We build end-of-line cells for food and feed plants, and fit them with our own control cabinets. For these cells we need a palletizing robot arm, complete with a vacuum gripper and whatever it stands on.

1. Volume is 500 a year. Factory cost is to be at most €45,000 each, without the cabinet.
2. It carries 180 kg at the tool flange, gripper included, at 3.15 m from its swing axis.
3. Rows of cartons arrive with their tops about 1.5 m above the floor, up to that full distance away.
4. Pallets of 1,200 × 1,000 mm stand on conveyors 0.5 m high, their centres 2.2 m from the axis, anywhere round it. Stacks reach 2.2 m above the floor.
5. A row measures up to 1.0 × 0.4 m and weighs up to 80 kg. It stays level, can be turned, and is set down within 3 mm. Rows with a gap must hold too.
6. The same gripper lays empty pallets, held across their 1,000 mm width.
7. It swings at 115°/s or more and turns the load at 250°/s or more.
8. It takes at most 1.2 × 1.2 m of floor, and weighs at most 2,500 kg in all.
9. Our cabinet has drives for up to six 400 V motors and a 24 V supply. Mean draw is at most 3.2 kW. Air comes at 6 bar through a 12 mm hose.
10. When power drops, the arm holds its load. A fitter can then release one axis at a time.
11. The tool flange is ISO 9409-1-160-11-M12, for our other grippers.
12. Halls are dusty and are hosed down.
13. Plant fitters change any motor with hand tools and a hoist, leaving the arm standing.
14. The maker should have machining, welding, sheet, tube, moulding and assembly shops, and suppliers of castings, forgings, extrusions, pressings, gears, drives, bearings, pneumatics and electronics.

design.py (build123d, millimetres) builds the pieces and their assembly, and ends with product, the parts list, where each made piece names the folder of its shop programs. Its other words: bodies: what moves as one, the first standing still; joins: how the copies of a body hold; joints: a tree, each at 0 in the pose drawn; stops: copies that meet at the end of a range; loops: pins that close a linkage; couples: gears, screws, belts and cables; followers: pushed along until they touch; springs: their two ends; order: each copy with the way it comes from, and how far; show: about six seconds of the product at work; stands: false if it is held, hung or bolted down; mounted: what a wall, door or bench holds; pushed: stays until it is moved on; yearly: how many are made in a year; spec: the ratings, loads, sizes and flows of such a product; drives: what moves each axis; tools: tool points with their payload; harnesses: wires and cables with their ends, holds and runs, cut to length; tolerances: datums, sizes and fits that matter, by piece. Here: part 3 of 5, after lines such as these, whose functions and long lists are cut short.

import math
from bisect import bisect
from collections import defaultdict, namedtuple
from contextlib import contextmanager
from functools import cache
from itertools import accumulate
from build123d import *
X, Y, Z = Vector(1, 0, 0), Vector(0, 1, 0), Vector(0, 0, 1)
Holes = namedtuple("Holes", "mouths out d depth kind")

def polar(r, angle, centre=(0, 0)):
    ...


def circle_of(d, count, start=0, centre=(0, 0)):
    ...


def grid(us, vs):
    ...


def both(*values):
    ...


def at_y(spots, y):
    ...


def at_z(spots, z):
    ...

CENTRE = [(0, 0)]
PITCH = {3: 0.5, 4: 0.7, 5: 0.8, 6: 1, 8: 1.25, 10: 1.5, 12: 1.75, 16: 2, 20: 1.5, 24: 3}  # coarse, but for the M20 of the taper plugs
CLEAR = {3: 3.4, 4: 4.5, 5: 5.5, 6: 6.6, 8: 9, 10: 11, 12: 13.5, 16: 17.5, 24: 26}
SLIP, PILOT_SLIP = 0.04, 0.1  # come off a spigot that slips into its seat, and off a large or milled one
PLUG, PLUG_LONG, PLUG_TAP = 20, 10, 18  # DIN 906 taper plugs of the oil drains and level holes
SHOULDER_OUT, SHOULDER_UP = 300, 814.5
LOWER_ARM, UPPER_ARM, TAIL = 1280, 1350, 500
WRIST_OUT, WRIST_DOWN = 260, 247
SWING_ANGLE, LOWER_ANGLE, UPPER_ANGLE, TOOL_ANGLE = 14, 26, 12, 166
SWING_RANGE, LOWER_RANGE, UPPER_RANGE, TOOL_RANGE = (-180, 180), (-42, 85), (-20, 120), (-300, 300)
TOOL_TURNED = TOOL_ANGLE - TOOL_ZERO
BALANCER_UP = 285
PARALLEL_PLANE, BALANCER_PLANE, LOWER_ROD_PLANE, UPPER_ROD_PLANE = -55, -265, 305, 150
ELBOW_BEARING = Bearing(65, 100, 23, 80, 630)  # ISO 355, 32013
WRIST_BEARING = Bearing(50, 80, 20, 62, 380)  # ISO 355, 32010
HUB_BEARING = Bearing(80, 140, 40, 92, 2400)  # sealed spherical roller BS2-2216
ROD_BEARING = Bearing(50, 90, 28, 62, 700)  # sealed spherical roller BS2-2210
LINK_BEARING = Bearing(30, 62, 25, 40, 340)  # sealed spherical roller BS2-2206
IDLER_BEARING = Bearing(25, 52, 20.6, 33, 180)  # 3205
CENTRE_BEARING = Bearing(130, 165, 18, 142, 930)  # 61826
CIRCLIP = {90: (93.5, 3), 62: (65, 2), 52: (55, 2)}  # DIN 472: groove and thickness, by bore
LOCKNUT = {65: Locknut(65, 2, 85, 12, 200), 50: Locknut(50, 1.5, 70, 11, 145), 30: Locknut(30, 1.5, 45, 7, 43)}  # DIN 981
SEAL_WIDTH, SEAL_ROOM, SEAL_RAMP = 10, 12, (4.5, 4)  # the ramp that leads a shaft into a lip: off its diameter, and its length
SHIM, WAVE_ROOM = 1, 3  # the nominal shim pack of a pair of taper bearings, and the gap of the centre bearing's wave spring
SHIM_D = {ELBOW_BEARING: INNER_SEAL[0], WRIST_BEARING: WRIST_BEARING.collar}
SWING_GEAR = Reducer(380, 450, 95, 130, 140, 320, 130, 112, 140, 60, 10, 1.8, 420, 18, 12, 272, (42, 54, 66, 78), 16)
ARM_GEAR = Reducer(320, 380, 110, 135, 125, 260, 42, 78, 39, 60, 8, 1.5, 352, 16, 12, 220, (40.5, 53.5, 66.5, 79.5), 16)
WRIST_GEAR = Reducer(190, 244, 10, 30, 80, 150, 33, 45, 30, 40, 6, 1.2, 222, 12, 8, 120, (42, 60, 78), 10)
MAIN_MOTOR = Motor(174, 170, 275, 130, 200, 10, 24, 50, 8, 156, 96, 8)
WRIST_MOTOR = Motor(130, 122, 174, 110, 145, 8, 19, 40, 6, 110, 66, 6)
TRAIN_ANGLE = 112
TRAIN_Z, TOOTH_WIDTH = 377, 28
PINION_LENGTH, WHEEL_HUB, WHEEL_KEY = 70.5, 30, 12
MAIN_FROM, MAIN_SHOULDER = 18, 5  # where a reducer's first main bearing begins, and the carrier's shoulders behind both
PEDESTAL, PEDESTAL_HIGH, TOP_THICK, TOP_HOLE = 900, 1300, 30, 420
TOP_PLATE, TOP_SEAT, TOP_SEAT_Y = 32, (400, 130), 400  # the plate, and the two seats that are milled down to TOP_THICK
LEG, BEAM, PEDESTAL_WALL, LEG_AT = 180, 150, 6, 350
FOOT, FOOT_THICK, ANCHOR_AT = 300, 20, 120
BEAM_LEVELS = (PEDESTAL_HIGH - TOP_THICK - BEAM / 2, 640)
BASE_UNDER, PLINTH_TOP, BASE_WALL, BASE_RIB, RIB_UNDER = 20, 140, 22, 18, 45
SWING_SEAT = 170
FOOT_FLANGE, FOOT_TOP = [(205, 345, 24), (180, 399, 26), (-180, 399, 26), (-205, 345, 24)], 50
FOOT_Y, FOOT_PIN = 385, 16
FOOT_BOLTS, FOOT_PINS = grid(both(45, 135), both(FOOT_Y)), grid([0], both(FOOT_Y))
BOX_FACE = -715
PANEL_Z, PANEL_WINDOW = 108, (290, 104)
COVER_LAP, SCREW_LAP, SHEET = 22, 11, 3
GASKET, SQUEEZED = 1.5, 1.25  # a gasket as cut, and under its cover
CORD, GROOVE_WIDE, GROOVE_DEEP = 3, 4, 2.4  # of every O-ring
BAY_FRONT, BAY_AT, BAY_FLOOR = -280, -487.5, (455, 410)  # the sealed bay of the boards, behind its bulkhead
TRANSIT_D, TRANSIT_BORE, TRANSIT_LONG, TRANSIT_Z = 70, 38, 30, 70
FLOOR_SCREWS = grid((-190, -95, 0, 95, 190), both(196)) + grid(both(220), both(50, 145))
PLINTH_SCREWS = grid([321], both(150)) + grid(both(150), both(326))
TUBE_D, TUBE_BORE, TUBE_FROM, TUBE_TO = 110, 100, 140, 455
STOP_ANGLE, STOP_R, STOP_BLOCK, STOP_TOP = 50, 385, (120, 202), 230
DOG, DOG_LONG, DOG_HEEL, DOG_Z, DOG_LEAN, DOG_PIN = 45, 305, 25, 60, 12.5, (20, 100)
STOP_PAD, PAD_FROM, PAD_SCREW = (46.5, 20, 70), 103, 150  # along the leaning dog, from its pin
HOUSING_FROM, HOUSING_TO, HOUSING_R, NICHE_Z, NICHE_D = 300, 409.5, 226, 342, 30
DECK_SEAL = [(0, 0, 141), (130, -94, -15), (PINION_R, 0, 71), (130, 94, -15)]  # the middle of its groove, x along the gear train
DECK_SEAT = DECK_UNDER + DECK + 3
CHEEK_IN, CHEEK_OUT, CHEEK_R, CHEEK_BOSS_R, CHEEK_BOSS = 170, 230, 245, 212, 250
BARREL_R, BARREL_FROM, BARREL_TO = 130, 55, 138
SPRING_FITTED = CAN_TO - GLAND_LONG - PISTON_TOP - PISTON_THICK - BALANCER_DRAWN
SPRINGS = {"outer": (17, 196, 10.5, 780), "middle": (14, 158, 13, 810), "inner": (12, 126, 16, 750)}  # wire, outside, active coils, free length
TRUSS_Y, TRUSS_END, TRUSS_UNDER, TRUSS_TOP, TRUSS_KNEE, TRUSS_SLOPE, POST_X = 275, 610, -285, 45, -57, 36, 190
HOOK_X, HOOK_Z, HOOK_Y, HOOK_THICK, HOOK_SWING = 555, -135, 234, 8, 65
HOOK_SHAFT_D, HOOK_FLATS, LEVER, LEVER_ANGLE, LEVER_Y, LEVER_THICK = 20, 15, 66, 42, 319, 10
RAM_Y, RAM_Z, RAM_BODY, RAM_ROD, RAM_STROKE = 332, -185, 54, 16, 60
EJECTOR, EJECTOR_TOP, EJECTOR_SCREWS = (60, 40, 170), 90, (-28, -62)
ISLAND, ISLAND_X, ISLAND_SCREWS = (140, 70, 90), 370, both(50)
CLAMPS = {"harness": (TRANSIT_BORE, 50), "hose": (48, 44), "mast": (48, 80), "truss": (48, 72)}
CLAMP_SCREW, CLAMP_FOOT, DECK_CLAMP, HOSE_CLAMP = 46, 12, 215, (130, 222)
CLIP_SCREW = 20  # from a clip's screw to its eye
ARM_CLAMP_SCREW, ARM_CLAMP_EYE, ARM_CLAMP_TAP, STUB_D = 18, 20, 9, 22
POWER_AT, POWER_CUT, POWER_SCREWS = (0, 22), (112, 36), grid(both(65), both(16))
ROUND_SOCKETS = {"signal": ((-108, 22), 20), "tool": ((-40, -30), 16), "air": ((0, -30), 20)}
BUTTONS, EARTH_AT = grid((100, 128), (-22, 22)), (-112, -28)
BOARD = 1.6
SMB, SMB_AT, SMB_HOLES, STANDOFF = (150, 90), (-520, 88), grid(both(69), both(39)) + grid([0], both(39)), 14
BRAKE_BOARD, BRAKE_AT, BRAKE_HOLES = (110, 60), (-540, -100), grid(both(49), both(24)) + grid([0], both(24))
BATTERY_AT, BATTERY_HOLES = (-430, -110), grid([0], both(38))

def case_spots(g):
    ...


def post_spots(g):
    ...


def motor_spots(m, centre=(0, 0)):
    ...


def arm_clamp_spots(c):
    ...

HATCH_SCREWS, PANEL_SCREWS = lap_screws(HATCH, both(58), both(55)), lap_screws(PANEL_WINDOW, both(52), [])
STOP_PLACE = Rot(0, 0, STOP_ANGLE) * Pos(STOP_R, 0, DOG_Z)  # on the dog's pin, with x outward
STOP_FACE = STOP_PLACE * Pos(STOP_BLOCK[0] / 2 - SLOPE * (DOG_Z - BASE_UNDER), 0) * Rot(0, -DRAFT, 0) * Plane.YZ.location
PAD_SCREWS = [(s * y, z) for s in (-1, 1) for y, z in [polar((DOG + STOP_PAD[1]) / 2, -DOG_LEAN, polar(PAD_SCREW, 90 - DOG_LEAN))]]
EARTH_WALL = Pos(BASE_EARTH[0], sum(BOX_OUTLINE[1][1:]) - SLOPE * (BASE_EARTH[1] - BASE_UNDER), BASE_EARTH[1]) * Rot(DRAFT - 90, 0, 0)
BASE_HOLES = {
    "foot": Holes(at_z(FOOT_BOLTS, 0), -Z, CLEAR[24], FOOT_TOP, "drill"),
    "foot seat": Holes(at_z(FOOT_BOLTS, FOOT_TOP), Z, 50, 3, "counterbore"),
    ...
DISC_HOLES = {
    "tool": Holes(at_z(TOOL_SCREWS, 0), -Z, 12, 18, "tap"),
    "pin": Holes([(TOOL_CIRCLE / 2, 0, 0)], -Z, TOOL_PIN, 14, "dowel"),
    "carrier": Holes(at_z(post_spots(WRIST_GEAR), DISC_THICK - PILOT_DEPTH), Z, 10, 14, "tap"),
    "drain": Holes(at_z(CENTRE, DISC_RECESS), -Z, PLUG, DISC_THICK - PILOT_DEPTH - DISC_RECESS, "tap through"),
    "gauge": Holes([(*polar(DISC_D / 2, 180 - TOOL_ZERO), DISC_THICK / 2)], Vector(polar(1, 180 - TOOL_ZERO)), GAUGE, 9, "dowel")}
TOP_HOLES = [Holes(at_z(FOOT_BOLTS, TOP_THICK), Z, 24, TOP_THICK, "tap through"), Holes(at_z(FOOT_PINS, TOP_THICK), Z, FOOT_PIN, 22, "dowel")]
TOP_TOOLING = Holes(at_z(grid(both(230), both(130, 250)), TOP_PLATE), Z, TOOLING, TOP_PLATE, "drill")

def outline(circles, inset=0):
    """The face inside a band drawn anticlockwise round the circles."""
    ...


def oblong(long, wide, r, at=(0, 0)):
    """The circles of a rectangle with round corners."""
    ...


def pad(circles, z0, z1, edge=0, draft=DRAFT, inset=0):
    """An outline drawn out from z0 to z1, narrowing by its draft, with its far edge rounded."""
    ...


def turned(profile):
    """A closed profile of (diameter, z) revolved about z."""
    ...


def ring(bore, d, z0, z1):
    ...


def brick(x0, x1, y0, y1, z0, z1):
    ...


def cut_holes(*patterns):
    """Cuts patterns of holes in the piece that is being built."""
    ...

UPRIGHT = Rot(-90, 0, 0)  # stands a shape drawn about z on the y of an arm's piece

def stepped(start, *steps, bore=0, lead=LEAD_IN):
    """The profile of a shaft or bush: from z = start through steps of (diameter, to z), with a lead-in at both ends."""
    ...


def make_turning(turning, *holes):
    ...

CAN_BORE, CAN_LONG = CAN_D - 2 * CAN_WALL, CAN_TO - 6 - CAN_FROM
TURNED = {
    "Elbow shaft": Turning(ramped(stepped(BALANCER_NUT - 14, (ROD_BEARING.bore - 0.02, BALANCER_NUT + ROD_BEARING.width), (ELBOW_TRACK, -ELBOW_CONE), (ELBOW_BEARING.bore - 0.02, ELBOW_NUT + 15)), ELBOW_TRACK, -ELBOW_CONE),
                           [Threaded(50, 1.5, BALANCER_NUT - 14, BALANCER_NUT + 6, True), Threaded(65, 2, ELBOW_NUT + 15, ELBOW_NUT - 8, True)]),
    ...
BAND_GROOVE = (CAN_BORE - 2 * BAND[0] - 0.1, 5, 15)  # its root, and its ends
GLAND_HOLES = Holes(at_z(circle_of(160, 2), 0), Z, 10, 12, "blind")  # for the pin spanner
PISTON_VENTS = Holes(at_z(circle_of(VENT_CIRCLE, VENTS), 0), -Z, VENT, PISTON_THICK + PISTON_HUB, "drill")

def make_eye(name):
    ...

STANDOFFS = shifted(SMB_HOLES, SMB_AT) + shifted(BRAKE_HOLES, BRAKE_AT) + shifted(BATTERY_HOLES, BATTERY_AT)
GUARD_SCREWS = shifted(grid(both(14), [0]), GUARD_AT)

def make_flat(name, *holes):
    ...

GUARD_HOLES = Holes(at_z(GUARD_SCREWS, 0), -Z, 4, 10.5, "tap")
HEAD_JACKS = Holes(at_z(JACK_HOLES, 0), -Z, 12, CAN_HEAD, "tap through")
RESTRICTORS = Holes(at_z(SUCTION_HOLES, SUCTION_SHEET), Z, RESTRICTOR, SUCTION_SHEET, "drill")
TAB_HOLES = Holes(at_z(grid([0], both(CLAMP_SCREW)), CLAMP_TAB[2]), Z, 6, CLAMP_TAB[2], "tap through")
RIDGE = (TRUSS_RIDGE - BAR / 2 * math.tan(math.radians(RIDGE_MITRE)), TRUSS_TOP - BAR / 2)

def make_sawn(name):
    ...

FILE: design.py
def make_spring(which):
    # A coil is drawn as the tube that it fills
    wire, outside = SPRINGS[which][:2]
    with BuildPart() as part:
        with BuildSketch():
            Circle(outside / 2)
            Circle(outside / 2 - wire, mode=Mode.SUBTRACT)
        extrude(amount=SPRING_FITTED)
    return part.part


def make_outer_spring():
    return make_spring("outer")


def make_middle_spring():
    return make_spring("middle")


def make_inner_spring():
    return make_spring("inner")


def make_board(size, holes):
    with BuildPart() as part:
        with BuildSketch():
            Rectangle(*size)
            with Locations(*holes):
                Circle(1.6, mode=Mode.SUBTRACT)
        extrude(amount=BOARD)
    return part.part


def make_measurement_board():
    return make_board(SMB, SMB_HOLES)


def make_brake_board():
    return make_board(BRAKE_BOARD, BRAKE_HOLES)


def make_balancer_ear():
    return make_eye("Balancer ear")


def make_balancer_eye():
    return make_eye("Balancer eye")


def make_pedestal_foot():
    return make_flat("Pedestal foot")


def make_pedestal_leg():
    return make_sawn("Pedestal leg")


def make_pedestal_beam():
    return make_sawn("Pedestal beam")


def make_pedestal_top():
    with BuildPart() as part:
        add(make_flat("Pedestal top"))
        add([pad(oblong(*TOP_SEAT, 12, (0, y)), TOP_THICK, TOP_PLATE, draft=0) for y in both(TOP_SEAT_Y)], mode=Mode.SUBTRACT)
        cut_holes(*TOP_HOLES, TOP_TOOLING)
    return part.part


def make_floor_plate():
    return make_flat("Floor plate")


def make_connector_gasket():
    return make_flat("Connector gasket")


def make_connector_plate():
    return make_flat("Connector plate")


def make_button_guard():
    return make_flat("Button guard", GUARD_HOLES)


def make_floor_gasket():
    return make_flat("Floor gasket")


def make_plinth_plate():
    return make_flat("Plinth plate")


def make_stop_dog():
    return make_sawn("Stop dog")


def make_cable_tube():
    return make_turning(TURNED["Cable tube"])


def make_idler_pin():
    return make_turning(TURNED["Idler pin"])


def make_elbow_sleeve():
    return make_turning(TURNED["Elbow sleeve"])


def make_elbow_spacer():
    return make_turning(TURNED["Elbow spacer"])


def make_wrist_sleeve():
    return make_turning(TURNED["Wrist sleeve"])


def make_wrist_spacer():
    return make_turning(TURNED["Wrist spacer"])


def make_elbow_shaft():
    return make_turning(TURNED["Elbow shaft"])


def make_link_sleeve():
    return make_turning(TURNED["Link sleeve"])


def make_rod_spacer():
    return make_turning(TURNED["Rod spacer"])


def make_crank_pin():
    return make_turning(TURNED["Crank pin"])


def make_tail_pin():
    return make_turning(TURNED["Tail pin"])


def make_balancer_head():
    return make_flat("Balancer head", HEAD_JACKS)


def make_balancer_tube():
    return make_turning(TURNED["Balancer tube"])


def make_balancer_rod():
    return make_turning(TURNED["Balancer rod"])


def make_balancer_gland():
    return make_turning(TURNED["Balancer gland"], GLAND_HOLES)


def make_balancer_piston():
    with BuildPart() as part:
        add(make_turning(TURNED["Balancer piston"], PISTON_VENTS))
        add(ring(BAND_GROOVE[0], CAN_BORE, *BAND_GROOVE[1:]), mode=Mode.SUBTRACT)
    return part.part


def make_balancer_pin():
    return make_turning(TURNED["Balancer pin"])


def make_turning_disc():
    return make_turning(TURNED["Turning disc"], *DISC_HOLES.values())


def make_wrist_shaft():
    return make_turning(TURNED["Wrist shaft"])


def make_link_spacer():
    return make_turning(TURNED["Link spacer"])


def make_frame_pin():
    return make_turning(TURNED["Frame pin"])


def make_link_pin():
    return make_turning(TURNED["Link pin"])


def make_hose_mast():
    return make_sawn("Hose mast")


def make_hose_bracket():
    return make_flat("Hose bracket")


def make_bottom_chord():
    return make_sawn("Bottom chord")


def make_cross_tube():
    return make_sawn("Cross tube")


def make_end_post():
    return make_sawn("End post")


def make_inner_post():
    return make_sawn("Inner post")


def make_sloping_chord():
    return make_sawn("Sloping chord")


def make_top_chord():
    return make_sawn("Top chord")


def make_cross_bar():
    return make_sawn("Cross bar")


def make_clamp_tab():
    return make_flat("Clamp tab", TAB_HOLES)


def make_end_plate():
    return make_flat("End plate")


def make_head_rail():
    return make_sawn("Head rail")


def make_head_gasket():
    return make_flat("Head gasket")


def make_suction_plate():
    return make_flat("Suction plate", RESTRICTORS)


def make_foam_pad():
    return make_flat("Foam pad")


def make_pallet_hook():
    return make_flat("Pallet hook")


def make_cylinder_spacer():
    return make_turning(TURNED["Cylinder spacer"])


def make_hatch_gasket():
    return make_flat("Hatch gasket")


def make_hatch_cover():
    return make_flat("Hatch cover")


# Standard parts

CAP_HEAD = {3: (5.5, 2.5), 4: (7, 3), 5: (8.5, 4), 6: (10, 5), 8: (13, 6), 10: (16, 8), 12: (18, 10), 16: (24, 14)}  # ISO 4762: head and key
HEXAGON = {4: (7, 3.2), 6: (10, 5.2), 8: (13, 6.8), 10: (16, 8.4), 24: (36, 15)}  # across flats, and height


def hexagon(flats, z0, z1):
    return Solid.extrude(Face(Wire.make_polygon(at_z(circle_of(flats / math.cos(math.pi / 6), 6), z0))), Z * (z1 - z0))


def make_round(*solids, less=()):
    with BuildPart() as part:
        add(list(solids))
        if less:
            add(list(less), mode=Mode.SUBTRACT)
    return part.part


def make_cap_screw(d, long):
    head, key = CAP_HEAD[d]
    return make_round(turned(stepped(-long, (d, 0), (head, d), lead=d / 12)), less=[hexagon(key, 0.45 * d, d)])


def make_shoulder_screw(long):
    return make_round(turned(stepped(-long - 16, (10, -long), (11.98, 0), (18, 9), lead=0.6)), less=[hexagon(6, 4, 9)])


def make_nut(d, flats, high):
    return make_round(hexagon(flats, 0, high), less=[ring(0, d, 0, high)])


def make_bearing_ring(b, outer):
    """The inner ring is drawn with the envelope of its rollers: a cone in a taper bearing, a barrel in the others."""
    middle, rise = (b.bore + b.outer) / 2 + (0.03 if outer else -0.03), (b.outer - b.bore) / 5
    race = [(middle, 0), (middle + rise, b.width)] if b in (ELBOW_BEARING, WRIST_BEARING) else [(middle, 0), (middle + rise, b.width / 3), (middle + rise, 2 * b.width / 3), (middle, b.width)]
    back = b.outer if outer else b.bore
    return make_round(turned([*race, (back, b.width), (back, 0)]))


def make_locknut(n):
    return make_round(turned(stepped(0, (n.outer - 9, 1.5), (n.outer, n.width), bore=n.d, lead=0.5)), less=[Rot(0, 0, a) * brick(n.outer / 2 - 2.5, n.outer, -3, 3, 0, n.width) for a in range(0, 360, 90)])


def make_circlip(bore):
    d, thick = CIRCLIP[bore]
    return make_round(ring(bore - 8, d, 0, thick), less=[brick(0, d, -6, 6, 0, thick)])


def make_lip_seal(bore, d, width):
    """Its lip is drawn free, a little smaller than the shaft."""
    lip = bore - 1.2
    return make_round(turned([(lip, 0), (d, 0), (d, width), (d - 4, width), (d - 4, 2.5), (bore + 5, 2.5), (bore + 5, width - 4), (lip, width - 4)]))


def make_wave_spring():
    """Six waves, drawn a little higher than their gap."""
    strip, bore, d = 0.8, CENTRE_BEARING.bore + 1, CENTRE_BEARING.collar
    rise = (WAVE_ROOM + 0.3 - strip) / 2
    rims = [Edge.make_spline([Vector(*polar(size / 2, 7.5 * k), rise * (1 + math.cos(k * math.pi / 4))) for k in range(48)], periodic=True) for size in (bore, d)]
    return make_round(Solid.extrude(Face.make_surface_from_curves(*rims), Z * strip))


def make_taper_plug():
    return make_round(turned(stepped(-PLUG_LONG, (PLUG, 0))), less=[hexagon(10, -5, 0)])


def make_grease_nipple():
    return make_round(turned([(0, -5.5), (6, -5.5), (6, 1), (4.5, 4), (4.5, 6), (6.5, 7.5), (4, 10.5), (0, 10.5)]), hexagon(7, 0.5, 3.5))


def make_locating_pin(diamond):
    """Its shank is pressed in below z = 0; the diamond pin bears on two lands only, on x."""
    reliefs = [Rot(0, 0, a) * brick(0.36 * FOOT_PIN, FOOT_PIN, -FOOT_PIN, FOOT_PIN, 0, 18) for a in (55, 125, 235, 305)]
    return make_round(turned(stepped(-20, (FOOT_PIN + 0.02, 0), (FOOT_PIN - SLIP, 18), lead=2)), less=reliefs * diamond)


def make_stop_pad():
    """z runs along the leaning dog from its pin; the tip of a screw enters the hole and keeps the pad in its pocket."""
    wide, thick, high = STOP_PAD
    return make_round(pad(oblong(wide, thick, 5), PAD_FROM, PAD_FROM + high, draft=0), less=[Plane((wide / 2, 0, PAD_SCREW), z_dir=X) * ring(0, CLEAR[10], -14, 0)])


def o_ring_groove(bore, z, into):
    return ring(bore + CORD - GROOVE_WIDE, bore + CORD + GROOVE_WIDE, *sorted((z, z + into * GROOVE_DEEP)))


def make_deck_seal():
    path = outline(DECK_SEAL).outer_wire()
    with BuildPart() as part:
        with BuildSketch(Plane(path @ 0, z_dir=path % 0)):
            Circle(CORD / 2)
        sweep(path=path)
    return part.part


# A bought two-stage cycloidal reducer; z = 0 is its output face
# Its spur teeth and needle rollers are left plain

def reducer_levels(g):
    """Where the output plate ends, how thick a disc is, and where the holding plate begins."""
    plate, disc = round(0.3 * g.length), round(0.17 * g.length)
    return plate, disc, plate + 2 * disc + 3


def race_d(g):
    return g.output_d + 0.6 * (g.case_d - g.output_d)


def pin_circle(g):
    return g.output_d + 0.4 * (g.case_d - g.output_d)


def ratio(g):
    return 1 + g.pins * (2 * g.crank_r - g.sun_d) / g.sun_d


def case_seal(g):
    return 305 if g is ARM_GEAR else g.case_d + 5


def output_seal(g):
    return {SWING_GEAR: 300, ARM_GEAR: 242, WRIST_GEAR: 136}[g]


def posts(g, more=0):
    """The carrier's three posts, which pass through the discs."""
    first, last = g.post_angles[0], g.post_angles[-1]
    with BuildSketch() as sketch:
        for third in (0, 120, 240):
            SlotArc(Edge.make_three_point_arc(*(polar(g.post_circle / 2, third + a) for a in (first, 60, last))), 1.6 * g.post_screw + 2 * more)
    return sketch.sketch


def make_reducer_case(g):
    plate, _, hold = reducer_levels(g)
    with BuildPart() as part:
        add([ring(race_d(g), g.case_d - PILOT_SLIP, 10, max(g.flange_to, g.length + 3)), ring(g.case_d - 10, g.flange_d, g.flange_from, g.flange_to)])
        if g is SWING_GEAR:
            add(turned([(g.case_d - 1, g.flange_from - 8), (g.flange_d - 40, g.flange_from - 8), (g.flange_d, g.flange_from), (g.case_d - 1, g.flange_from)]))
        with BuildSketch(Plane.XY.offset(plate)):
            Circle(race_d(g) / 2)
            Circle(pin_circle(g) / 2, mode=Mode.SUBTRACT)
            with PolarLocations(pin_circle(g) / 2, g.pins):
                Circle(g.pin_d / 2)
        extrude(amount=hold - plate)
        add(o_ring_groove(case_seal(g), g.flange_to, -1), mode=Mode.SUBTRACT)
        tapped = g is SWING_GEAR
        cut_holes(Holes(at_z(case_spots(g), g.flange_to), Z, g.case_screw if tapped else CLEAR[g.case_screw], 28 if tapped else g.flange_to - g.flange_from, "drill"))
    return part.part


def make_reducer_carrier(g):
    plate, _, hold = reducer_levels(g)
    with BuildPart() as part:
        rim, seat = g.output_d - PILOT_SLIP, g.output_d - 2 * MAIN_SHOULDER - SLIP
        add(turned(stepped(0, (rim, MAIN_FROM - SLIP), (seat, plate), bore=g.bore + 0.1)))
        add(turned(stepped(hold, (seat, hold + plate - MAIN_FROM + SLIP), (rim, g.length), bore=g.bore + 0.1)))
        extrude(posts(g), g.length, dir=Z)
        add(o_ring_groove(output_seal(g), 0, 1), mode=Mode.SUBTRACT)
        cut_holes(Holes(at_z(post_spots(g), g.length), Z, CLEAR[g.post_screw], g.length, "drill"), Holes(at_z(circle_of(2 * g.crank_r, 3), g.length), Z, 2 * g.post_screw + 0.1, g.length - 8, "drill"))
    return part.part


def make_reducer_bearing(g):
    return make_round(ring(g.output_d - 2 * MAIN_SHOULDER, race_d(g), 0, reducer_levels(g)[0] - MAIN_FROM))


def make_reducer_crank(g):
    plate, disc, _ = reducer_levels(g)
    with BuildPart() as part:
        add([ring(0, 2 * g.post_screw, 8.1, g.length + 3), ring(0, 2 * g.crank_r - g.sun_d - 0.4, g.length + 3, g.length + 3 + 0.7 * g.post_screw)])
        add([Pos(s * g.throw, 0) * ring(0, 2.6 * g.post_screw, z, z + disc) for s, z in ((1, plate + 1), (-1, plate + disc + 2))])
    return part.part


def cycloid_face(g):
    r, points = pin_circle(g) / 2, []
    for k in range(6 * (g.pins - 1)):
        a = 360 * k / (6 * (g.pins - 1))
        path, pole = Vector(polar(r, a)) - Vector(polar(g.throw, g.pins * a)), Vector(polar(g.throw * (g.pins - 1), g.pins * a))
        points.append(path + (pole - path).normalized() * (g.pin_d / 2 + 0.3))
    return Face(Wire([Edge.make_spline(points, periodic=True)]))


def make_reducer_disc(g, second):
    with BuildPart() as part:
        extrude(Rot(0, 0, 180 * second) * cycloid_face(g), reducer_levels(g)[1], dir=Z)
        extrude(posts(g, g.throw + 0.5), g.length, dir=Z, mode=Mode.SUBTRACT)
        cut_holes(Holes(at_z(circle_of(2 * g.crank_r, 3), 0), -Z, 2.6 * g.post_screw + 0.1, g.length, "drill"), Holes(at_z(CENTRE, 0), -Z, g.bore + 6, g.length, "drill"))
    return part.part


def make_input_gear(g, m):
    """It sits on the motor's keyed shaft; z = 0 is the motor's face."""
    end = -m.shaft_length - 1
    return make_round(ring(CLEAR[m.end_screw], g.sun_d, end - 7, -5), less=[ring(0, m.shaft, end, -5), brick(0, m.shaft / 2 + 0.4 * m.key, -m.key / 2, m.key / 2, end, -5)])


def make_centre_shaft():
    """The hollow input of the swing reducer."""
    g, shoulder = SWING_GEAR, TRAIN_Z - SWING_SEAT
    return make_round(turned(stepped(g.length - 20, (g.bore, g.length + 0.1), (g.sun_d, shoulder), (CENTRE_BEARING.bore - SLIP, shoulder + WHEEL_HUB + CENTRE_BEARING.width), bore=TUBE_D + 4)),
                      brick(62, CENTRE_BEARING.bore / 2 + 3, *both((WHEEL_KEY - SLIP) / 2), shoulder, shoulder + 28))


# A bought servo motor with brake and resolver; z = 0 is its face, and its shaft points to -z

def motor_bearing_sizes(m):
    return m.shaft + 6, 2 * m.shaft + 14, round(0.055 * m.length)


def motor_sockets(m):
    """Mouth and diameter of the power socket and the resolver socket."""
    return [((-0.1 * m.across, -m.across / 2 - 12, 0.84 * m.length), 0.15 * m.across), ((0.11 * m.across, -m.across / 2 - 12, 0.84 * m.length), 14)]


def make_motor_housing(m):
    journal, seat, wide = motor_bearing_sizes(m)
    with BuildPart() as part:
        extrude(outline(oblong(m.flange, m.flange, 0.12 * m.flange)), 1.5 * m.screw)
        with BuildSketch() as octagon:
            RegularPolygon(m.across / 2, 8, major_radius=False, rotation=22.5)
            fillet(octagon.vertices(), 12)
        extrude(amount=0.93 * m.length)
        add(turned(stepped(-4, (m.pilot - SLIP, 1), lead=0.5)))
        add([Plane(mouth, z_dir=Y) * ring(0, d, 0, 14) for mouth, d in motor_sockets(m)])
        add([ring(0, m.stator_d, 0.12 * m.length, m.length), ring(0, seat, 0.12 * m.length - wide, m.length), ring(0, journal + 0.4, -4, m.length), o_ring_groove(m.pilot + 5, 0, 1)], mode=Mode.SUBTRACT)
        cut_holes(Holes(at_z(motor_spots(m), 0), -Z, CLEAR[m.screw], 1.5 * m.screw, "drill"))
    return part.part


def make_motor_stator(m):
    return make_round(ring(m.rotor_d + 1.6, m.stator_d, 0.18 * m.length, 0.62 * m.length), ring(m.rotor_d + 8, m.stator_d - 14, 0.135 * m.length, 0.665 * m.length))


def make_motor_rotor(m):
    journal = motor_bearing_sizes(m)[0] - 0.04
    shaft = stepped(-m.shaft_length, (m.shaft - 0.02, -5), (journal, 0.12 * m.length + 0.1), (journal + 8, 0.18 * m.length), (m.rotor_d, 0.62 * m.length), (journal + 8, 0.68 * m.length - 0.1), (journal, 0.92 * m.length), lead=0.5)
    return make_round(turned(shaft), brick(m.shaft / 2 - 3, m.shaft / 2 + 0.37 * m.key, *both((m.key - SLIP) / 2), -m.shaft_length + 3, -9), less=[ring(0, m.end_screw, -m.shaft_length, -m.shaft_length + 22)])


def make_motor_bearing(m):
    journal, seat, wide = motor_bearing_sizes(m)
    return make_round(ring(journal, seat, 0, wide))


def make_motor_brake(m):
    journal, seat, wide = motor_bearing_sizes(m)
    start = 0.68 * m.length
    return make_round(turned(stepped(start, (m.stator_d, start + wide + 2), (m.stator_d - 24, 0.85 * m.length), bore=journal + 0.4, lead=0.5)), less=[ring(0, seat, start, start + wide)])


def make_motor_resolver(m):
    return make_round(ring(motor_bearing_sizes(m)[0] + 0.6, 52, 0.85 * m.length, 0.92 * m.length))


def make_motor_cover(m):
    with BuildPart() as part:
        with BuildSketch(Plane.XY.offset(0.93 * m.length)) as octagon:
            RegularPolygon(m.across / 2 + 3, 8, major_radius=False, rotation=22.5)
            fillet(octagon.vertices(), 30)
        extrude(amount=0.07 * m.length)
        fillet(part.edges().group_by(Axis.Z)[-1], 5)
        add(ring(0, m.stator_d - 24, 0.93 * m.length, m.length - 4), mode=Mode.SUBTRACT)
        add([Pos(*at) * make_round(ring(0, 8.5, m.length, m.length + 3), less=[hexagon(4, m.length, m.length + 3)]) for at in circle_of(m.stator_d - 4, 4)])
        add(make_round(turned(stepped(m.length - 1, (0.2 * m.across, m.length + 3))), less=[hexagon(12, m.length, m.length + 3)]))
    return part.part


# Other bought units

def make_clamp(bore, high):
    """A saddle clamp; the cable runs along x, and its two screws stand on y."""
    with BuildPart() as part:
        add([Pos(0, y) * ring(0, 20, 0, CLAMP_FOOT) for y in both(CLAMP_SCREW)])
        add([brick(-10, 10, -CLAMP_SCREW, CLAMP_SCREW, 5, CLAMP_FOOT), brick(-14, 14, -bore / 2 - 6, bore / 2 + 6, 5, high)])
        add(Plane((0, 0, high), z_dir=X) * ring(0, bore + 12, -14, 14))
        cut_holes(Holes([(14, 0, high)], X, bore, 28, "drill"), Holes(at_z(grid([0], both(CLAMP_SCREW)), CLAMP_FOOT), Z, 7, CLAMP_FOOT, "drill"))
    return part.part


def make_cable_clip(bore):
    """DIN 3016, with its screw at the origin; the cable runs along x."""
    eye = Plane((0, -CLIP_SCREW, bore / 2 + 2.5), z_dir=X)
    return make_round(eye * ring(0, bore + 4, -7.5, 7.5), brick(-7.5, 7.5, -CLIP_SCREW, 8, 0, 2), less=[eye * ring(0, bore, -8, 8), ring(0, CLEAR[6], 0, 2)])


def make_arm_clamp(bore):
    """Two halves that are screwed shut on the cable, which runs along x; the lower half is tapped from below."""
    top = ARM_CLAMP_EYE + bore / 2 + 5
    with BuildPart() as part:
        extrude(outline(oblong(24, 2 * ARM_CLAMP_SCREW + 14, 4)), top)
        add([Pos(0, y, top) * make_cap_screw(5, 5) for y in both(ARM_CLAMP_SCREW)])
        cut_holes(Holes([(12, 0, ARM_CLAMP_EYE)], X, bore, 24, "drill"), Holes(at_z(grid([0], both(ARM_CLAMP_SCREW)), 0), -Z, 6, ARM_CLAMP_TAP + 3, "drill"))
    return part.part


def make_cable_transit():
    """Drawn as it is when its screws have swelled it in the hole."""
    return make_round(turned(stepped(-9, (TRANSIT_D + 12, -3), (TRANSIT_D + 0.6, TRANSIT_LONG - 9), bore=TRANSIT_BORE)))

def make_power_socket():
    with BuildPart() as part:
        extrude(outline(oblong(140, 43, 4)), 4)
        add(pad(oblong(POWER_CUT[0] + 6, 43, 5), 4, 28, draft=0))
        add(pad(oblong(POWER_CUT[0] - 1, POWER_CUT[1] - 1, 4), 0, -18, draft=0))
        add(pad(oblong(POWER_CUT[0] - 4, 34, 3), 28, 14, draft=0), mode=Mode.SUBTRACT)
        cut_holes(Holes(at_z(POWER_SCREWS, 4), Z, CLEAR[4], 4, "drill"))
    return part.part


def make_bulkhead(d):
    return make_round(ring(0, d, -16, 20), hexagon(d + 5, 0, 5), less=[ring(0, d - 7, 6, 20)])


def make_push_button():
    return make_round(ring(0, 12, -18, 0), ring(0, 17, 0, 4), ring(0, 10, 4, 7))


def make_battery():
    return make_round(pad(oblong(36, 62, 8), 0, 34, 6, draft=0), pad(oblong(16, 88, 4), 0, 3, draft=0), less=[Pos(0, y) * ring(0, CLEAR[3], 0, 3) for y in both(38)])


def make_ejector():
    """A multi-stage ejector; its suction spigot points to +x, and z = 0 is the tool flange's level."""
    wide, thick, high = EJECTOR
    with BuildPart() as part:
        add(pad(oblong(wide, thick, 4), EJECTOR_TOP - high, EJECTOR_TOP, 3, draft=0))
        add(Plane((wide / 2, 0, EJECTOR_TOP - 28), z_dir=X) * ring(0, 32, 0, 22))
        cut_holes(Holes(at_y(grid([0], EJECTOR_SCREWS), thick / 2), Y, CLEAR[6], thick, "drill"))
    return part.part


def make_valve_island():
    long, wide, high = ISLAND
    with BuildPart() as part:
        add(brick(-long / 2, long / 2, 0, wide - 24, TRUSS_TOP - high, TRUSS_TOP))
        add([brick(x - 10, x + 10, wide - 24, wide, TRUSS_TOP - high + 8, TRUSS_TOP - 8) for x in range(-48, 49, 24)])
        cut_holes(Holes(at_y(grid(ISLAND_SCREWS, [RIDGE[1]]), 0), -Y, 6, 14, "drill"))
    return part.part


LEVER_END = polar(LEVER, LEVER_ANGLE, (HOOK_X, HOOK_Z))
RAM_LONG, RAM_FRONT = math.dist((POST_X, RAM_Z), LEVER_END), 235
ALONG_X = Plane.YZ.location


def make_cylinder_barrel():
    """ISO 15552, bore 40, with its rear eye; x runs from that eye to the rod's."""
    with BuildPart() as part:
        add([ALONG_X * pad(oblong(side, side, 6), x0, x1, draft=0) for side, x0, x1 in ((RAM_BODY, 28, 60), (RAM_BODY - 4, 60, RAM_FRONT - 32), (RAM_BODY, RAM_FRONT - 32, RAM_FRONT))])
        extrude(outline([(0, 0, 13), (28, 0, 20)]), 7.5, both=True)
        add([ring(0, 12.05, -8, 8), ALONG_X * ring(0, 40, 160 - RAM_STROKE, 190), ALONG_X * ring(0, RAM_ROD + 0.1, 190, RAM_FRONT)], mode=Mode.SUBTRACT)
    return part.part


def make_cylinder_rod():
    return make_round(ALONG_X * turned(stepped(160, (39.9, 190), (RAM_ROD, RAM_LONG - 45), (14, RAM_LONG - 10))), Pos(RAM_LONG, 0) * ring(12.05, 32, -7.5, 7.5))


# Where the links stand

BASE = Pos(0, 0, PEDESTAL_HIGH) * Rot(0, 0, 180)
SWING = BASE * Rot(0, 0, SWING_ANGLE)
SHOULDER = SWING * Pos(SHOULDER_OUT, 0, SHOULDER_UP) * Rot(90, 0, 0)
LOWER = SHOULDER * Rot(0, 0, 90 - LOWER_ANGLE)
CRANK = SHOULDER * Rot(0, 0, -UPPER_ANGLE)
ELBOW = SHOULDER * Pos(*polar(LOWER_ARM, 90 - LOWER_ANGLE))
UPPER = ELBOW * Rot(0, 0, -UPPER_ANGLE)
WRIST = ELBOW * Pos(*polar(UPPER_ARM, -UPPER_ANGLE))
HAND = WRIST * Pos(WRIST_OUT, -WRIST_DOWN) * UPRIGHT
TOOL = HAND * Rot(0, 0, TOOL_ANGLE)
ELBOW_AT = polar(LOWER_ARM, 90 - LOWER_ANGLE)
BALANCER_ANGLE = math.degrees(math.atan2(BALANCER_UP - ELBOW_AT[1], -ELBOW_AT[0]))
BALANCER = ELBOW * Pos(0, 0, BALANCER_PLANE) * Rot(0, 0, BALANCER_ANGLE)
CAN = BALANCER * ALONG_X
PANEL = BASE * Plane((BOX_FACE - SQUEEZED - SHEET, 0, PANEL_Z), x_dir=-Y, z_dir=-X).location
FLOOR = BASE * Pos(0, 0, BASE_UNDER - SQUEEZED - SHEET)
TRANSIT = BASE * Pos(BAY_FRONT, 0, TRANSIT_Z) * ALONG_X
RAM_ANGLE = math.degrees(math.atan2(LEVER_END[1] - RAM_Z, LEVER_END[0] - POST_X))
OVER = Rot(180, 0, 0)  # turns a piece over
SIDEWAYS = Rot(90, 0, 0)  # lays a piece's z along -y


# The list of pieces

PIECES, PLACES, BODIES, JOINS, ORDER = {}, defaultdict(list), defaultdict(list), [], [[]]
JOINTS, LOOPS, COUPLES, DRIVES = [], [], [], []
WHITE, CREAM, GREY, BLACK_ANODISED = "#e4e4dc paint", "#d8d6bc paint", "#55575a paint", "black anodised aluminium"
IRON, STEEL, ALLOY, ALUMINIUM = "ductile iron", "mild steel S235", "alloy steel 42CrMo4", "aluminium 6061-T6"


def thread(d, start, end, male=False, pitch=None):
    return {"male": male, "d": d, "pitch": pitch or PITCH[d], "from": list(start), "to": list(end)}


def made(material, finish, *names):
    for name in names:
        PIECES[name] = {"folder": name.lower().replace(" ", "_"), "material": material, "finish": finish}
        if name in TURNED and TURNED[name].threads:
            PIECES[name]["threads"] = [thread(t.d, (0, 0, t.start), (0, 0, t.end), t.male, t.pitch) for t in TURNED[name].threads]


def bought(name, what, grams=None, finish="steel", material="steel", **more):
    PIECES[name] = {"bought": what, **({"grams": grams, "finish": finish, "material": material} if grams else {}), **more}
    return name


made(IRON, WHITE, "Base", "Gear housing", "Frame", "Gearbox cover", "Lower arm", "Upper arm", "Parallel arm", "Link", "Parallel rod", "Lower rod", "Upper rod", "Tilt housing")
made("cast iron", WHITE, "Counterweight")
made(STEEL, CREAM, "Pedestal foot", "Pedestal leg", "Pedestal beam", "Pedestal top")
made(STEEL, WHITE, "Floor plate", "Hatch cover", "Connector plate")
made("rubber NBR", "black rubber", "Hatch gasket", "Connector gasket", "Head gasket")
# Seats, threads and seal tracks are masked and stay bright; a piece lists one finish
made(ALLOY, WHITE, "Elbow shaft", "Wrist shaft", "Crank pin", "Balancer pin", "Tail pin", "Link pin", "Frame pin")
made("structural steel S355", WHITE, "Stop dog")
made(ALLOY, "blackened steel", "Buffer stud")
made(ALLOY, "steel", "Idler pin", "Turning disc", "Elbow spacer", "Elbow sleeve", "Wrist spacer")
made("structural steel S355", "steel", "Link sleeve", "Wrist sleeve", "Rod spacer", "Link spacer", "Cable tube")
made("structural steel S355", WHITE, "Button guard", "Balancer tube", "Balancer head", "Balancer ear", "Balancer gland", "Balancer eye")
made("structural steel S355", "chrome", "Balancer rod")
made("cast iron", "steel", "Balancer piston")
made("spring steel", "blackened steel", "Outer spring", "Middle spring", "Inner spring")
made("case-hardening steel 16MnCr5", "steel", "Pinion", "Idler", "Centre wheel")
made("aluminium 1050-H14", WHITE, "Link cap")
made(STEEL, GREY, "Bottom chord", "End post", "Sloping chord", "Top chord", "Inner post", "Cross tube", "Cross bar", "End plate", "Clamp tab", "Pallet hook", "Hook shaft", "Hook lever")
made(STEEL, "#8c8e92 paint", "Hose mast", "Hose bracket")
made(ALUMINIUM, "aluminium", "Adapter plate", "Head rail", "Cylinder spacer")
made(ALUMINIUM, BLACK_ANODISED, "Hook block")
made(ALUMINIUM, "#202022 paint", "Suction head")
made("aluminium 5052-H32", BLACK_ANODISED, "Suction plate")
made("foam", "#1c1a1c rubber", "Foam pad")
made("FR4", "green plastic", "Measurement board", "Brake board")
made(STEEL, WHITE, "Plinth plate")
made("rubber NBR", "black rubber", "Floor gasket")


# Fitting: each copy's place and body, in the order of assembly

def point(frame, *at):
    return [round(v, 3) for v in (frame * Pos(*at)).position]


def way(frame, along=Z):
    return [round(v, 8) for v in (frame * Pos(along)).position - frame.position]


def up(frame, z):
    return frame * Pos(0, 0, z)


def place(name, body, *places):
    names = [f"{name}-{len(PLACES[name]) + k + 1}" for k in range(len(places))]
    PLACES[name] += places
    BODIES[body] += names
    return names


def step(names, frame, along=Z, travel=100):
    ORDER[-1].append({"put": names, "from": way(frame, along), "travel": travel})
    return names


def put(name, body, *places, along=Z, travel=100):
    """Copies that go in together, from their own +z or another of their axes."""
    return step(place(name, body, *places), places[0], along, travel)


def join(how, firsts, seconds):
    JOINS.extend([a, b, how] for a in firsts for b in seconds)


@contextmanager
def bench(name, frame, along=Z, travel=300):
    """What is put within is built aside, and then fitted as one."""
    ORDER.append([])
    yield
    steps = ORDER.pop()
    ORDER[-1].append({"group": name, "steps": steps})
    step([f"@{name}"], frame, along, travel)


def screws(d, long, body, face, spots, travel=0, locked=False):
    name = bought(f"Screw M{d}x{long}" + ", thread lock" * locked, f"ISO4762 M{d}x{long}")
    PIECES[name]["finish"] = "blackened steel" if d > 8 else "zinc steel"
    return put(name, body, *[face * Pos(*at) for at in spots], travel=travel or long + 3)


def nuts(d, body, face, spots):
    return put(bought(f"Nut M{d}", f"ISO4032 M{d}"), body, *[face * Pos(*at) for at in spots], travel=2 * d + 4)


def locknut(d, shaft, body, face):
    """A locknut, secured on its thread with locking liquid."""
    n = LOCKNUT[d]
    name = bought(f"Locknut KM{d // 5}", f"DIN 981 locknut M{d}x{n.pitch}", n.grams, threads=[thread(d, (0, 0, 0), (0, 0, n.width), pitch=n.pitch)])
    join("glue", put(name, body, face, travel=55), shaft)


BEARING_NAMES = {ELBOW_BEARING: ("Elbow bearing", "taper roller bearing 32013, 65x100x23"), WRIST_BEARING: ("Wrist bearing", "taper roller bearing 32010, 50x80x20"),
                 ROD_BEARING: ("Rod bearing", "sealed spherical roller bearing BS2-2210, 50x90x28"), LINK_BEARING: ("Link bearing", "sealed spherical roller bearing BS2-2206, 30x62x25"),
                 HUB_BEARING: ("Hub bearing", "sealed spherical roller bearing BS2-2216, 80x140x40"),
                 IDLER_BEARING: ("Idler bearing", "double-row ball bearing 3205, 25x52x20.6"), CENTRE_BEARING: ("Centre bearing", "ball bearing 61826, 130x165x18")}


def bearing(b, housing, outer_body, inner_body, seat):
    """A bearing pressed into its housing, down to the shoulder at seat."""
    name, what = BEARING_NAMES[b]
    outer = place(bought(f"{name} outer ring", what, round(0.5 * b.grams)), outer_body, seat)
    inner = place(bought(f"{name} inner ring", what, round(0.5 * b.grams)), inner_body, seat)
    step(outer + inner, seat, travel=b.width + 16)
    join("press", outer, housing)
    return inner


def eye_bearing(b, housing, outer_body, inner_body, middle):
    bearing(b, housing, outer_body, inner_body, up(middle, -b.width / 2))
    clip = bought(f"Circlip {b.outer}", f"DIN 472 circlip {b.outer}x{CIRCLIP[b.outer][1]}", round(b.outer / 4), "blackened steel", "spring steel", flexible=True)
    put(clip, outer_body, up(middle, b.width / 2), travel=15)


def lip_seal(bore, d, wide, housing, body, seat, travel=45):
    """It is pressed in with its back toward the seat; its lip points away from there."""
    name = bought(f"Lip seal {bore}x{d}", f"DIN 3760 lip seal {bore}x{d}x{wide} FKM", round(d / 2), "black rubber", "rubber FKM")
    join("press", put(name, body, seat, travel=travel), housing)


def taper_pair(b, housing, outer_body, inner_body, frame, z0, z1, sleeve, collar, ends):
    """Two taper roller bearings back to back, packed with grease, their sleeve, their seals and the spacers that these run on.

    The seals' lips point outward: they keep water out, and let spent grease past.
    The end play is gauged over a thick pack of shims; the pack that is fitted is thinner by that play and 0.04 of preload."""
    deep, faces = b.width + SEAL_ROOM, (up(frame, z0) * OVER, up(frame, z1))
    shims = bought(f"Shim pack {b.bore}", f"shim rings {b.bore}x{SHIM_D[b]}, picked in steps of 0.02 to a pack of 0.4 to 1.6", 8, "steel", "spring steel")
    bearing(b, housing, outer_body, inner_body, up(faces[0], -deep))
    put(sleeve, inner_body, up(frame, z0 + deep), travel=z1 - z0)
    put(shims, inner_body, up(faces[1], -deep - SHIM), travel=deep + 5)
    bearing(b, housing, outer_body, inner_body, up(faces[1], -deep))
    for face in faces:
        lip_seal(b.collar, b.outer, SEAL_WIDTH, housing, outer_body, up(face, -SEAL_WIDTH - 1))
    for k in ends:
        put(collar, inner_body, up(faces[k], -SEAL_ROOM), travel=30)


def o_ring(bore, body, face, into=-1, along=Z, travel=30):
    """An O-ring in its groove, which lies under the face or over it."""
    put(bought(f"O ring {bore}", f"ORING {bore}x{CORD}"), body, up(face, into * GROOVE_DEEP / 2), along=along, travel=travel)


def oil_plugs(body, face, spots):
    name = bought("Oil plug", "magnetic oil plug M16 with sealing ring", 30, "blackened steel", threads=[thread(16, (0, 0, 0), (0, 0, -12), True)])
    put(name, body, *[face * Pos(*at) for at in spots], travel=16)


def mouths_of(frame, h):
    return [frame * Plane(mouth, z_dir=h.out).location for mouth in h.mouths]


def taper_plug(body, frame, h, sunk=2):
    name = bought("Taper plug", f"DIN 906 socket plug M{PLUG}x{PITCH[PLUG]} with thread sealant", 18, "blackened steel", threads=[thread(PLUG, (0, 0, 0), (0, 0, -PLUG_LONG), True)])
    put(name, body, up(mouths_of(frame, h)[0], -sunk), travel=25)


def grease_nipples(body, frame, h):
    put(bought("Grease nipple", "DIN 71412 A grease nipple M6", 4, "zinc steel", threads=[thread(6, (0, 0, 0), (0, 0, -5.5), True)]), body, *mouths_of(frame, h), travel=12)


def hinge(name, on, moves, frame, span=None, along=Z, **more):
    JOINTS.append({"name": name, "type": "hinge", "on": on, "moves": moves, "at": point(frame, 0, 0, 0), "axis": way(frame, along), **({"range": span} if span else {}), **more})


def loop(first, second, frame):
    LOOPS.append({"between": [first, second], "at": point(frame, 0, 0, 0), "axis": way(frame)})


def bores(*tables, in_line=()):
    """What the drawing of a casting asks of its seats. Those of bearings are drawn at the middle of their band."""
    seats = [(h, {"position": 0.03} if what in in_line else {}) for table in tables for what, h in table.items() if h.kind == "seat" and "waist" not in what]
    return {"general": "ISO 2768-mK", "features": [{"at": [round(v, 3) for v in Vector(m) - h.out * h.depth / 2], "d": h.d, "size": "JS6" if h.d % 1 else "H7", "ra": 1.6, **more} for h, more in seats for m in h.mouths]}


def travel_of(span, angle):
    return [end - angle for end in span]


REDUCER_NAMES = {SWING_GEAR: ("Swing", "hollow two-stage cycloidal reducer size 500, 37:1, 4900 N m, with main bearings"),
                 ARM_GEAR: ("Arm", "two-stage cycloidal reducer size 450, 181:1, 4400 N m, with main bearings"),
                 WRIST_GEAR: ("Wrist", "two-stage cycloidal reducer size 80, 81:1, 780 N m, with main bearings")}
# Grams of case, carrier, main bearing, crankshaft, disc and input
REDUCER_GRAMS = {SWING_GEAR: (28500, 43000, 3600, 1400, 10200, 2500), ARM_GEAR: (17500, 27500, 2500, 1800, 7100, 300), WRIST_GEAR: (5700, 5500, 300, 330, 1500, 130)}
MOTOR_NAMES = {MAIN_MOTOR: ("Main", "AC servo motor 400 V 5 kW, 28 N m, 4500 rpm, with resolver and 24 V brake 65 N m"),
               WRIST_MOTOR: ("Wrist", "AC servo motor 400 V 1.8 kW, 7 N m, 4500 rpm, with resolver and 24 V brake 10 N m")}
# Grams of housing, stator, rotor, bearing, brake, resolver and cover
MOTOR_GRAMS = {MAIN_MOTOR: (5000, 12000, 7500, 200, 3400, 250, 450), WRIST_MOTOR: (1800, 3600, 2300, 100, 1100, 150, 200)}


def reducer(g, axis, joint, frame, output, case_body, carrier_body, along=Z, travel=200):
    """The parts of one reducer. Its crankshafts turn in the carrier, and its discs ride on their throws."""
    size, what = REDUCER_NAMES[g]
    grams, (plate, disc, hold) = REDUCER_GRAMS[g], reducer_levels(g)
    part = lambda name, k, body, *places, finish="steel", **more: place(bought(f"{size} reducer {name}", what, grams[k], finish, **more), body, *places)
    tapped = {"threads": [thread(g.case_screw, (*at, g.flange_to), (*at, g.flange_to - 28)) for at in case_spots(g)]} if g is SWING_GEAR else {}
    case, carrier = part("case", 0, case_body, frame, finish=WHITE, **tapped), part("carrier", 1, carrier_body, output)
    parts = case + carrier + part("main bearing", 2, case_body, up(frame, MAIN_FROM), up(frame, hold))
    parts += place(bought(f"{size} reducer seal", what, round(g.output_d / 2), "black rubber", "rubber FKM"), case_body, up(frame, 10))
    driven = next(j for j in JOINTS if j["name"] == joint)
    turns = -g.pins * round(Vector(way(frame)).dot(Vector(driven["axis"])))
    cranks = []
    for k, at in enumerate(circle_of(2 * g.crank_r, 3), 1):
        name = f"{axis} crankshaft {k}"
        cranks += part("crankshaft", 3, name, output * Pos(*at))
        hinge(name, carrier_body, name, output * Pos(*at, g.length / 2))
        if g is SWING_GEAR:
            COUPLES.append({"follows": name, "drive": "centre wheel", "ratio": turns / ratio(g), "between": [cranks[-1], "Swing reducer input shaft-1"], "unit": True})
        else:
            # The input gear turns the crankshafts, and they the carrier; the couple runs from the joint back to them
            COUPLES.append({"follows": name, "drive": joint, "ratio": turns, "between": [cranks[-1], carrier[0]], "unit": True})
    for label, s, z in (("first", 1, plate + 1), ("second", -1, plate + disc + 2)):
        name = f"{axis} {label} disc"
        parts += part(f"{label} disc", 4, name, output * Pos(s * g.throw, 0, z))
        hinge(name, f"{axis} crankshaft 1", name, output * Pos(g.crank_r + s * g.throw, 0, z + disc / 2), sorted(-turns * end for end in driven["range"]))
        COUPLES.append({"follows": name, "drive": f"{axis} crankshaft 1", "ratio": -1, "between": [parts[-1], cranks[0]], "unit": True})
    if g is SWING_GEAR:
        parts += part("input shaft", 5, "centre wheel", frame * Rot(0, 0, TRAIN_ANGLE))
    step(parts + cranks, frame, along, travel)
    return carrier[0]


def motor(m, axis, body, face, gear):
    """A motor is given its gear on the bench, and is then screwed on. Returns its stator, its rotor and that gear."""
    size, what = MOTOR_NAMES[m]
    grams, rotor_body, wide = MOTOR_GRAMS[m], f"{axis} rotor", motor_bearing_sizes(m)[2]
    part = lambda name, k, on, *places, finish="steel", **more: place(bought(f"{size} motor {name}", what, grams[k], finish, **more), on, *places)
    shaft = face * Rot(0, 0, TRAIN_ANGLE if gear is SWING_GEAR else 0)
    with bench(f"{axis} motor", face, travel=120):
        housing = part("housing", 0, body, face, finish=WHITE, material="aluminium")
        rotor = part("rotor", 2, rotor_body, shaft, threads=[thread(m.end_screw, (0, 0, -m.shaft_length), (0, 0, 22 - m.shaft_length))])
        stator = part("stator", 1, body, face, finish="copper")
        inside = part("bearing", 3, body, up(face, 0.12 * m.length - wide), up(face, 0.68 * m.length)) + part("brake", 4, body, face, finish="blackened steel") + part("resolver", 5, body, face)
        step(housing + rotor + stator + inside + part("cover", 6, body, face, finish=WHITE, material="aluminium"), face)
        o_ring(m.pilot + 5, body, face, 1, -Z, 70)
        if gear is SWING_GEAR:
            end = TRAIN_Z - DECK_SEAT - SHOULDER_UP
            pinion = put("Pinion", rotor_body, up(shaft, end), along=-Z)
            put(bought("Shaft end washer", "shaft end washer 9x32x4", 25), rotor_body, up(shaft, end - 4), along=-Z)
            screws(m.end_screw, 45, rotor_body, up(shaft, end - 4) * OVER, CENTRE, locked=True)
        else:
            pinion = put(bought(f"{REDUCER_NAMES[gear][0]} reducer input gear", REDUCER_NAMES[gear][1], REDUCER_GRAMS[gear][5]), rotor_body, shaft, along=-Z)
            screws(m.end_screw, 25, rotor_body, up(shaft, -m.shaft_length - 8) * OVER, CENTRE, locked=True)
    screws(m.screw, 30, body, up(face, 1.5 * m.screw), motor_spots(m), locked=True)  # the locking liquid seals these holes, which open into the oil
    hinge(rotor_body, body, rotor_body, up(face, m.length / 2))
    return stator[0], rotor[0], pinion[0]


def drive(joint, motor_parts, rated, peak, speed):
    DRIVES.append({"joint": joint, "by": list(motor_parts[:2]), "rated": rated, "peak": peak, "speed": speed, "brake": True})


def cable_clip(bore, body, foot, wall):
    """A clip bolted through a wall. Returns its copy, and the middle of its eye."""
    name = bought(f"Cable clip {bore}", f"DIN 3016 rubber-lined cable clip, bore {bore}", 12, "zinc steel")
    copy = put(name, body, foot, travel=30)
    screws(6, wall + 10, body, up(foot, 2), CENTRE, locked=True)
    nuts(6, body, up(foot, -wall) * OVER, CENTRE)
    return copy[0], foot * Pos(0, -CLIP_SCREW, bore / 2 + 2.5)


def arm_clamp(c, body, frame, *path):
    """A clamp inside a hollow arm. Returns its copy, and the middle of its eye."""
    tapped = [thread(6, (0, y, 0), (0, y, ARM_CLAMP_TAP + 3)) for y in both(ARM_CLAMP_SCREW)]
    name = bought(f"Arm clamp {c.bore}", f"two-piece aluminium cable clamp with rubber insert, bore {c.bore}", 4 * c.bore, "aluminium", "aluminium", threads=tapped)
    foot = frame * Pos(c.x, c.y, c.seat) * OVER
    copy = place(name, body, foot)
    ORDER[-1].append({"put": copy, "path": [way(frame, Vector(move)) for move in path]})
    screws(6, c.screw, body, up(frame, c.seat + c.screw - ARM_CLAMP_TAP), arm_clamp_spots(c), locked=True)
    return copy[0], up(foot, ARM_CLAMP_EYE)


def earth_stud(face, wall, long):
    """A screw through a wall, with a serrated washer on bare metal and two nuts. Returns the nut that takes the lug, and its place."""
    put(bought("Sealing washer M6", "bonded sealing washer 6.7x11x1", 0.5, "zinc steel"), "base", face)
    screws(6, long, "base", up(face, 1), CENTRE)
    put(bought("Serrated washer M6", "DIN 6798 A serrated washer 6.4x11x0.7", 0.35, "zinc steel", "spring steel"), "base", up(face, -wall) * OVER, travel=25)
    seat = up(face, -wall - 0.7) * OVER
    first, _ = (nuts(6, "base", up(seat, off), CENTRE) for off in (0, HEXAGON[6][1] + 1))
    return first[0], seat


def clamp(kind, body, foot, long):
    # The two halves close over the cable once it is laid; they are drawn and fitted as one
    put(bought(f"{kind.capitalize()} clamp", f"saddle cable clamp with rubber insert, bore {CLAMPS[kind][0]}", 120, "#38383a plastic", "PA6"), body, foot, travel=40)
    screws(6, long, body, up(foot, CLAMP_FOOT), grid([0], both(CLAMP_SCREW)), locked=True)


hinge("swing", "base", "frame", up(SWING, SWING_SEAT + SWING_GEAR.length / 2), travel_of(SWING_RANGE, SWING_ANGLE))
hinge("shoulder", "frame", "lower arm", up(SHOULDER, CHEEK_IN), travel_of(LOWER_RANGE, LOWER_ANGLE), -Z, after={"parallel arm": 10, "tool turn": -TOOL_TURNED})
hinge("parallel arm", "frame", "parallel arm", up(SHOULDER, -CHEEK_IN), travel_of(UPPER_RANGE, UPPER_ANGLE), -Z, after={"shoulder": 24})
hinge("elbow", "lower arm", "upper arm", ELBOW, along=-Z)
hinge("wrist pivot", "upper arm", "tilt housing", WRIST, along=-Z)
hinge("tool turn", "tilt housing", "gripper", up(HAND, BARREL_FROM), travel_of(TOOL_RANGE, TOOL_TURNED))

# Pedestal: fillet welds all round; the beads of all welds are left undrawn
CORNERS = circle_of(2 * math.sqrt(2) * LEG_AT, 4, 45)
feet = put("Pedestal foot", "base", *[Pos(*at) for at in CORNERS])
legs = put("Pedestal leg", "base", *[Pos(*at, FOOT_THICK) * Rot(0, -90, 0) for at in CORNERS], along=X)
for foot, leg in zip(feet, legs):
    join("weld", [foot], [leg])
for level in BEAM_LEVELS[::-1]:
    beams = put("Pedestal beam", "base", *[Rot(0, 0, 90 * k) * Pos(LEG / 2 - LEG_AT, LEG_AT + 3, level) for k in range(4)], travel=800)
    for k, beam in enumerate(beams):
        join("weld", [beam], [legs[k], legs[(k + 1) % 4]])
pedestal_top = put("Pedestal top", "base", Pos(0, 0, PEDESTAL_HIGH - TOP_THICK))
join("weld", pedestal_top, legs + beams)
for kind, at in zip(("Round", "Diamond"), FOOT_PINS):
    join("press", put(bought(f"{kind} locating pin", f"hardened locating pin, {kind.lower()} head {FOOT_PIN}", 55), "base", BASE * Pos(*at)), pedestal_top)

# Base, with the boards on its floor plate
with bench("base", BASE):
    base = put("Base", "base", BASE)
    taper_plug("base", BASE, BASE_HOLES["drain"], 5.5)
    STUDS = {"base earth": earth_stud(BASE * EARTH_WALL, BASE_WALL, 40)}
    # Its halves close over the cables once they are laid; they are drawn and fitted as one
    transit = bought("Cable transit", f"split round cable transit {TRANSIT_D}, IP67, for ten cables, with strain relief and screen contacts", 220, "black rubber", "rubber EPDM")
    join("press", put(transit, "base", TRANSIT, along=-Z, travel=40), base)
    put("Floor gasket", "base", FLOOR * Pos(BAY_AT, 0, SHEET), along=-Z)
    with bench("floor", FLOOR, -Z, 120):
        floor = put("Floor plate", "base", FLOOR * Pos(BAY_AT, 0))
        join("press", put(bought("Standoff", f"STANDOFF M3x{STANDOFF}"), "base", *[FLOOR * Pos(*at) for at in STANDOFFS], along=-Z, travel=20), floor)
        for name, at, holes in (("Measurement board", SMB_AT, SMB_HOLES), ("Brake board", BRAKE_AT, BRAKE_HOLES)):
            put(name, "base", FLOOR * Pos(*at, STANDOFF))
            screws(3, 8, "base", FLOOR * Pos(*at, STANDOFF + BOARD), holes)
        put(bought("Backup battery", "lithium thionyl chloride battery pack 3.6 V 17 Ah, primary, fused, with plug", 130, "#2848a0 plastic", "ABS"), "base", FLOOR * Pos(*BATTERY_AT, STANDOFF))
        screws(3, 8, "base", FLOOR * Pos(*BATTERY_AT, STANDOFF + 3), BATTERY_HOLES)
    screws(6, 12, "base", FLOOR * Pos(BAY_AT, 0) * OVER, FLOOR_SCREWS, locked=True)
    put("Plinth plate", "base", up(BASE, BASE_UNDER - SHEET), along=-Z)  # what comes down the cable tube or past the dog leaves by its two holes
    screws(6, 12, "base", up(BASE, BASE_UNDER - SHEET) * OVER, PLINTH_SCREWS, locked=True)
bolt_seats = [BASE * Pos(*at, FOOT_TOP - 3) for at in FOOT_BOLTS]
put(bought("Washer M24", "ISO7089 M24"), "base", *bolt_seats)
put(bought("Bolt M24x80", "ISO4017 M24x80"), "base", *[up(seat, 4) for seat in bolt_seats])
put("Connector gasket", "base", up(PANEL, -SHEET - SQUEEZED))
with bench("connector plate", PANEL, travel=80):
    panel = put("Connector plate", "base", up(PANEL, -SHEET))
    put(bought("Power socket", "heavy-duty modular panel socket size 24B, 500 V, 12 pins of 40 A, 12 of 16 A, and a leading earth contact with two terminals", 320, "#909498 paint", "aluminium"), "base", PANEL * Pos(*POWER_AT))
    screws(4, 12, "base", PANEL * Pos(*POWER_AT, 4), POWER_SCREWS)
    nuts(4, "base", PANEL * Pos(*POWER_AT, -SHEET) * OVER, POWER_SCREWS)
    for (kind, (at, d)), what in zip(ROUND_SOCKETS.items(), ("M23 panel socket, 12 pins", "M12 panel socket, 5 pins", "bulkhead air fitting for 12 mm hose")):
        put(bought(f"{kind.capitalize()} socket", what, 3 * d, "nickel", "brass", threads=[thread(d, (0, 0, 0), (0, 0, -16), True, 1.5)]), "base", PANEL * Pos(*at))
        put(bought(f"Panel nut M{d}", f"panel locknut M{d}x1.5", 5, "nickel", "brass", threads=[thread(d, (0, 0, 0), (0, 0, 4), pitch=1.5)]), "base", PANEL * Pos(*at, -SHEET) * OVER)
    put(bought("Brake release button", "sealed push button 24 V 3 A, normally open, M12 bush", 12, "black plastic", "PA6", threads=[thread(12, (0, 0, 0), (0, 0, -12), True, 1)]), "base", *[PANEL * Pos(*at) for at in BUTTONS])
    put(bought("Panel nut M12", "panel locknut M12x1", 4, "nickel", "brass", threads=[thread(12, (0, 0, 0), (0, 0, 4), pitch=1)]), "base", *[PANEL * Pos(*at, -SHEET) * OVER for at in BUTTONS])
    put("Button guard", "base", PANEL)  # only a fingertip reaches a button, at the bottom of its well
    screws(4, 12, "base", up(PANEL, -SHEET) * OVER, GUARD_SCREWS, locked=True)
    STUDS["plate earth"] = earth_stud(PANEL * Pos(*EARTH_AT), SHEET, 20)
screws(6, 12, "base", PANEL, PANEL_SCREWS, locked=True)
# The lug of the gear housing rocks the dog over onto the other pad, so that the swing has a cushioned stop past 180 degrees each way.
# The dog holds the drive's peak torque; a crash at speed bends it, and it is then replaced.
STOP = BASE * STOP_PLACE
stop_pad = bought("Stop pad", "polyurethane buffer block {}x{}x{}, 95 Shore A".format(*STOP_PAD), 72, "black rubber", "TPU")
STOP_PADS = [put(stop_pad, "base", STOP * Rot(-s * DOG_LEAN, 0, 0) * Pos(0, s * (DOG + STOP_PAD[1]) / 2))[0] for s in (1, -1)]
screws(10, 40, "base", BASE * STOP_FACE, PAD_SCREWS, locked=True)
put("Stop dog", "stop dog", STOP * Rot(-DOG_LEAN, 0, 0) * Pos(0, 0, -DOG_HEEL) * Rot(0, -90, 0), along=X, travel=220)
dog_pin = bought("Dog pin", "hardened and ground pin {}x{}, h8, with extraction thread".format(*DOG_PIN), 235)
join("glue", put(dog_pin, "base", STOP * Pos(STOP_BLOCK[0] / 2 - 6, 0) * ALONG_X, travel=115), base)  # retaining compound, which lets go when it is heated
# It has no setting to keep, and lies past centre where the lug last left it
hinge("stop dog", "base", "stop dog", STOP, [0, 2 * DOG_LEAN], X, holds_by="load")

# Axis 1
join("glue", put("Cable tube", "base", BASE), base)  # retaining compound holds it on its shoulder, and keeps the oil from the base
o_ring(output_seal(SWING_GEAR), "base", up(BASE, SWING_SEAT), 1, travel=320)
output = reducer(SWING_GEAR, "axis 1", "swing", up(SWING, SWING_SEAT), up(BASE, SWING_SEAT), "frame", "base", travel=320)
screws(16, 170, "base", up(BASE, SWING_SEAT + SWING_GEAR.length), post_spots(SWING_GEAR))
o_ring(case_seal(SWING_GEAR), "frame", up(SWING, HOUSING_FROM))
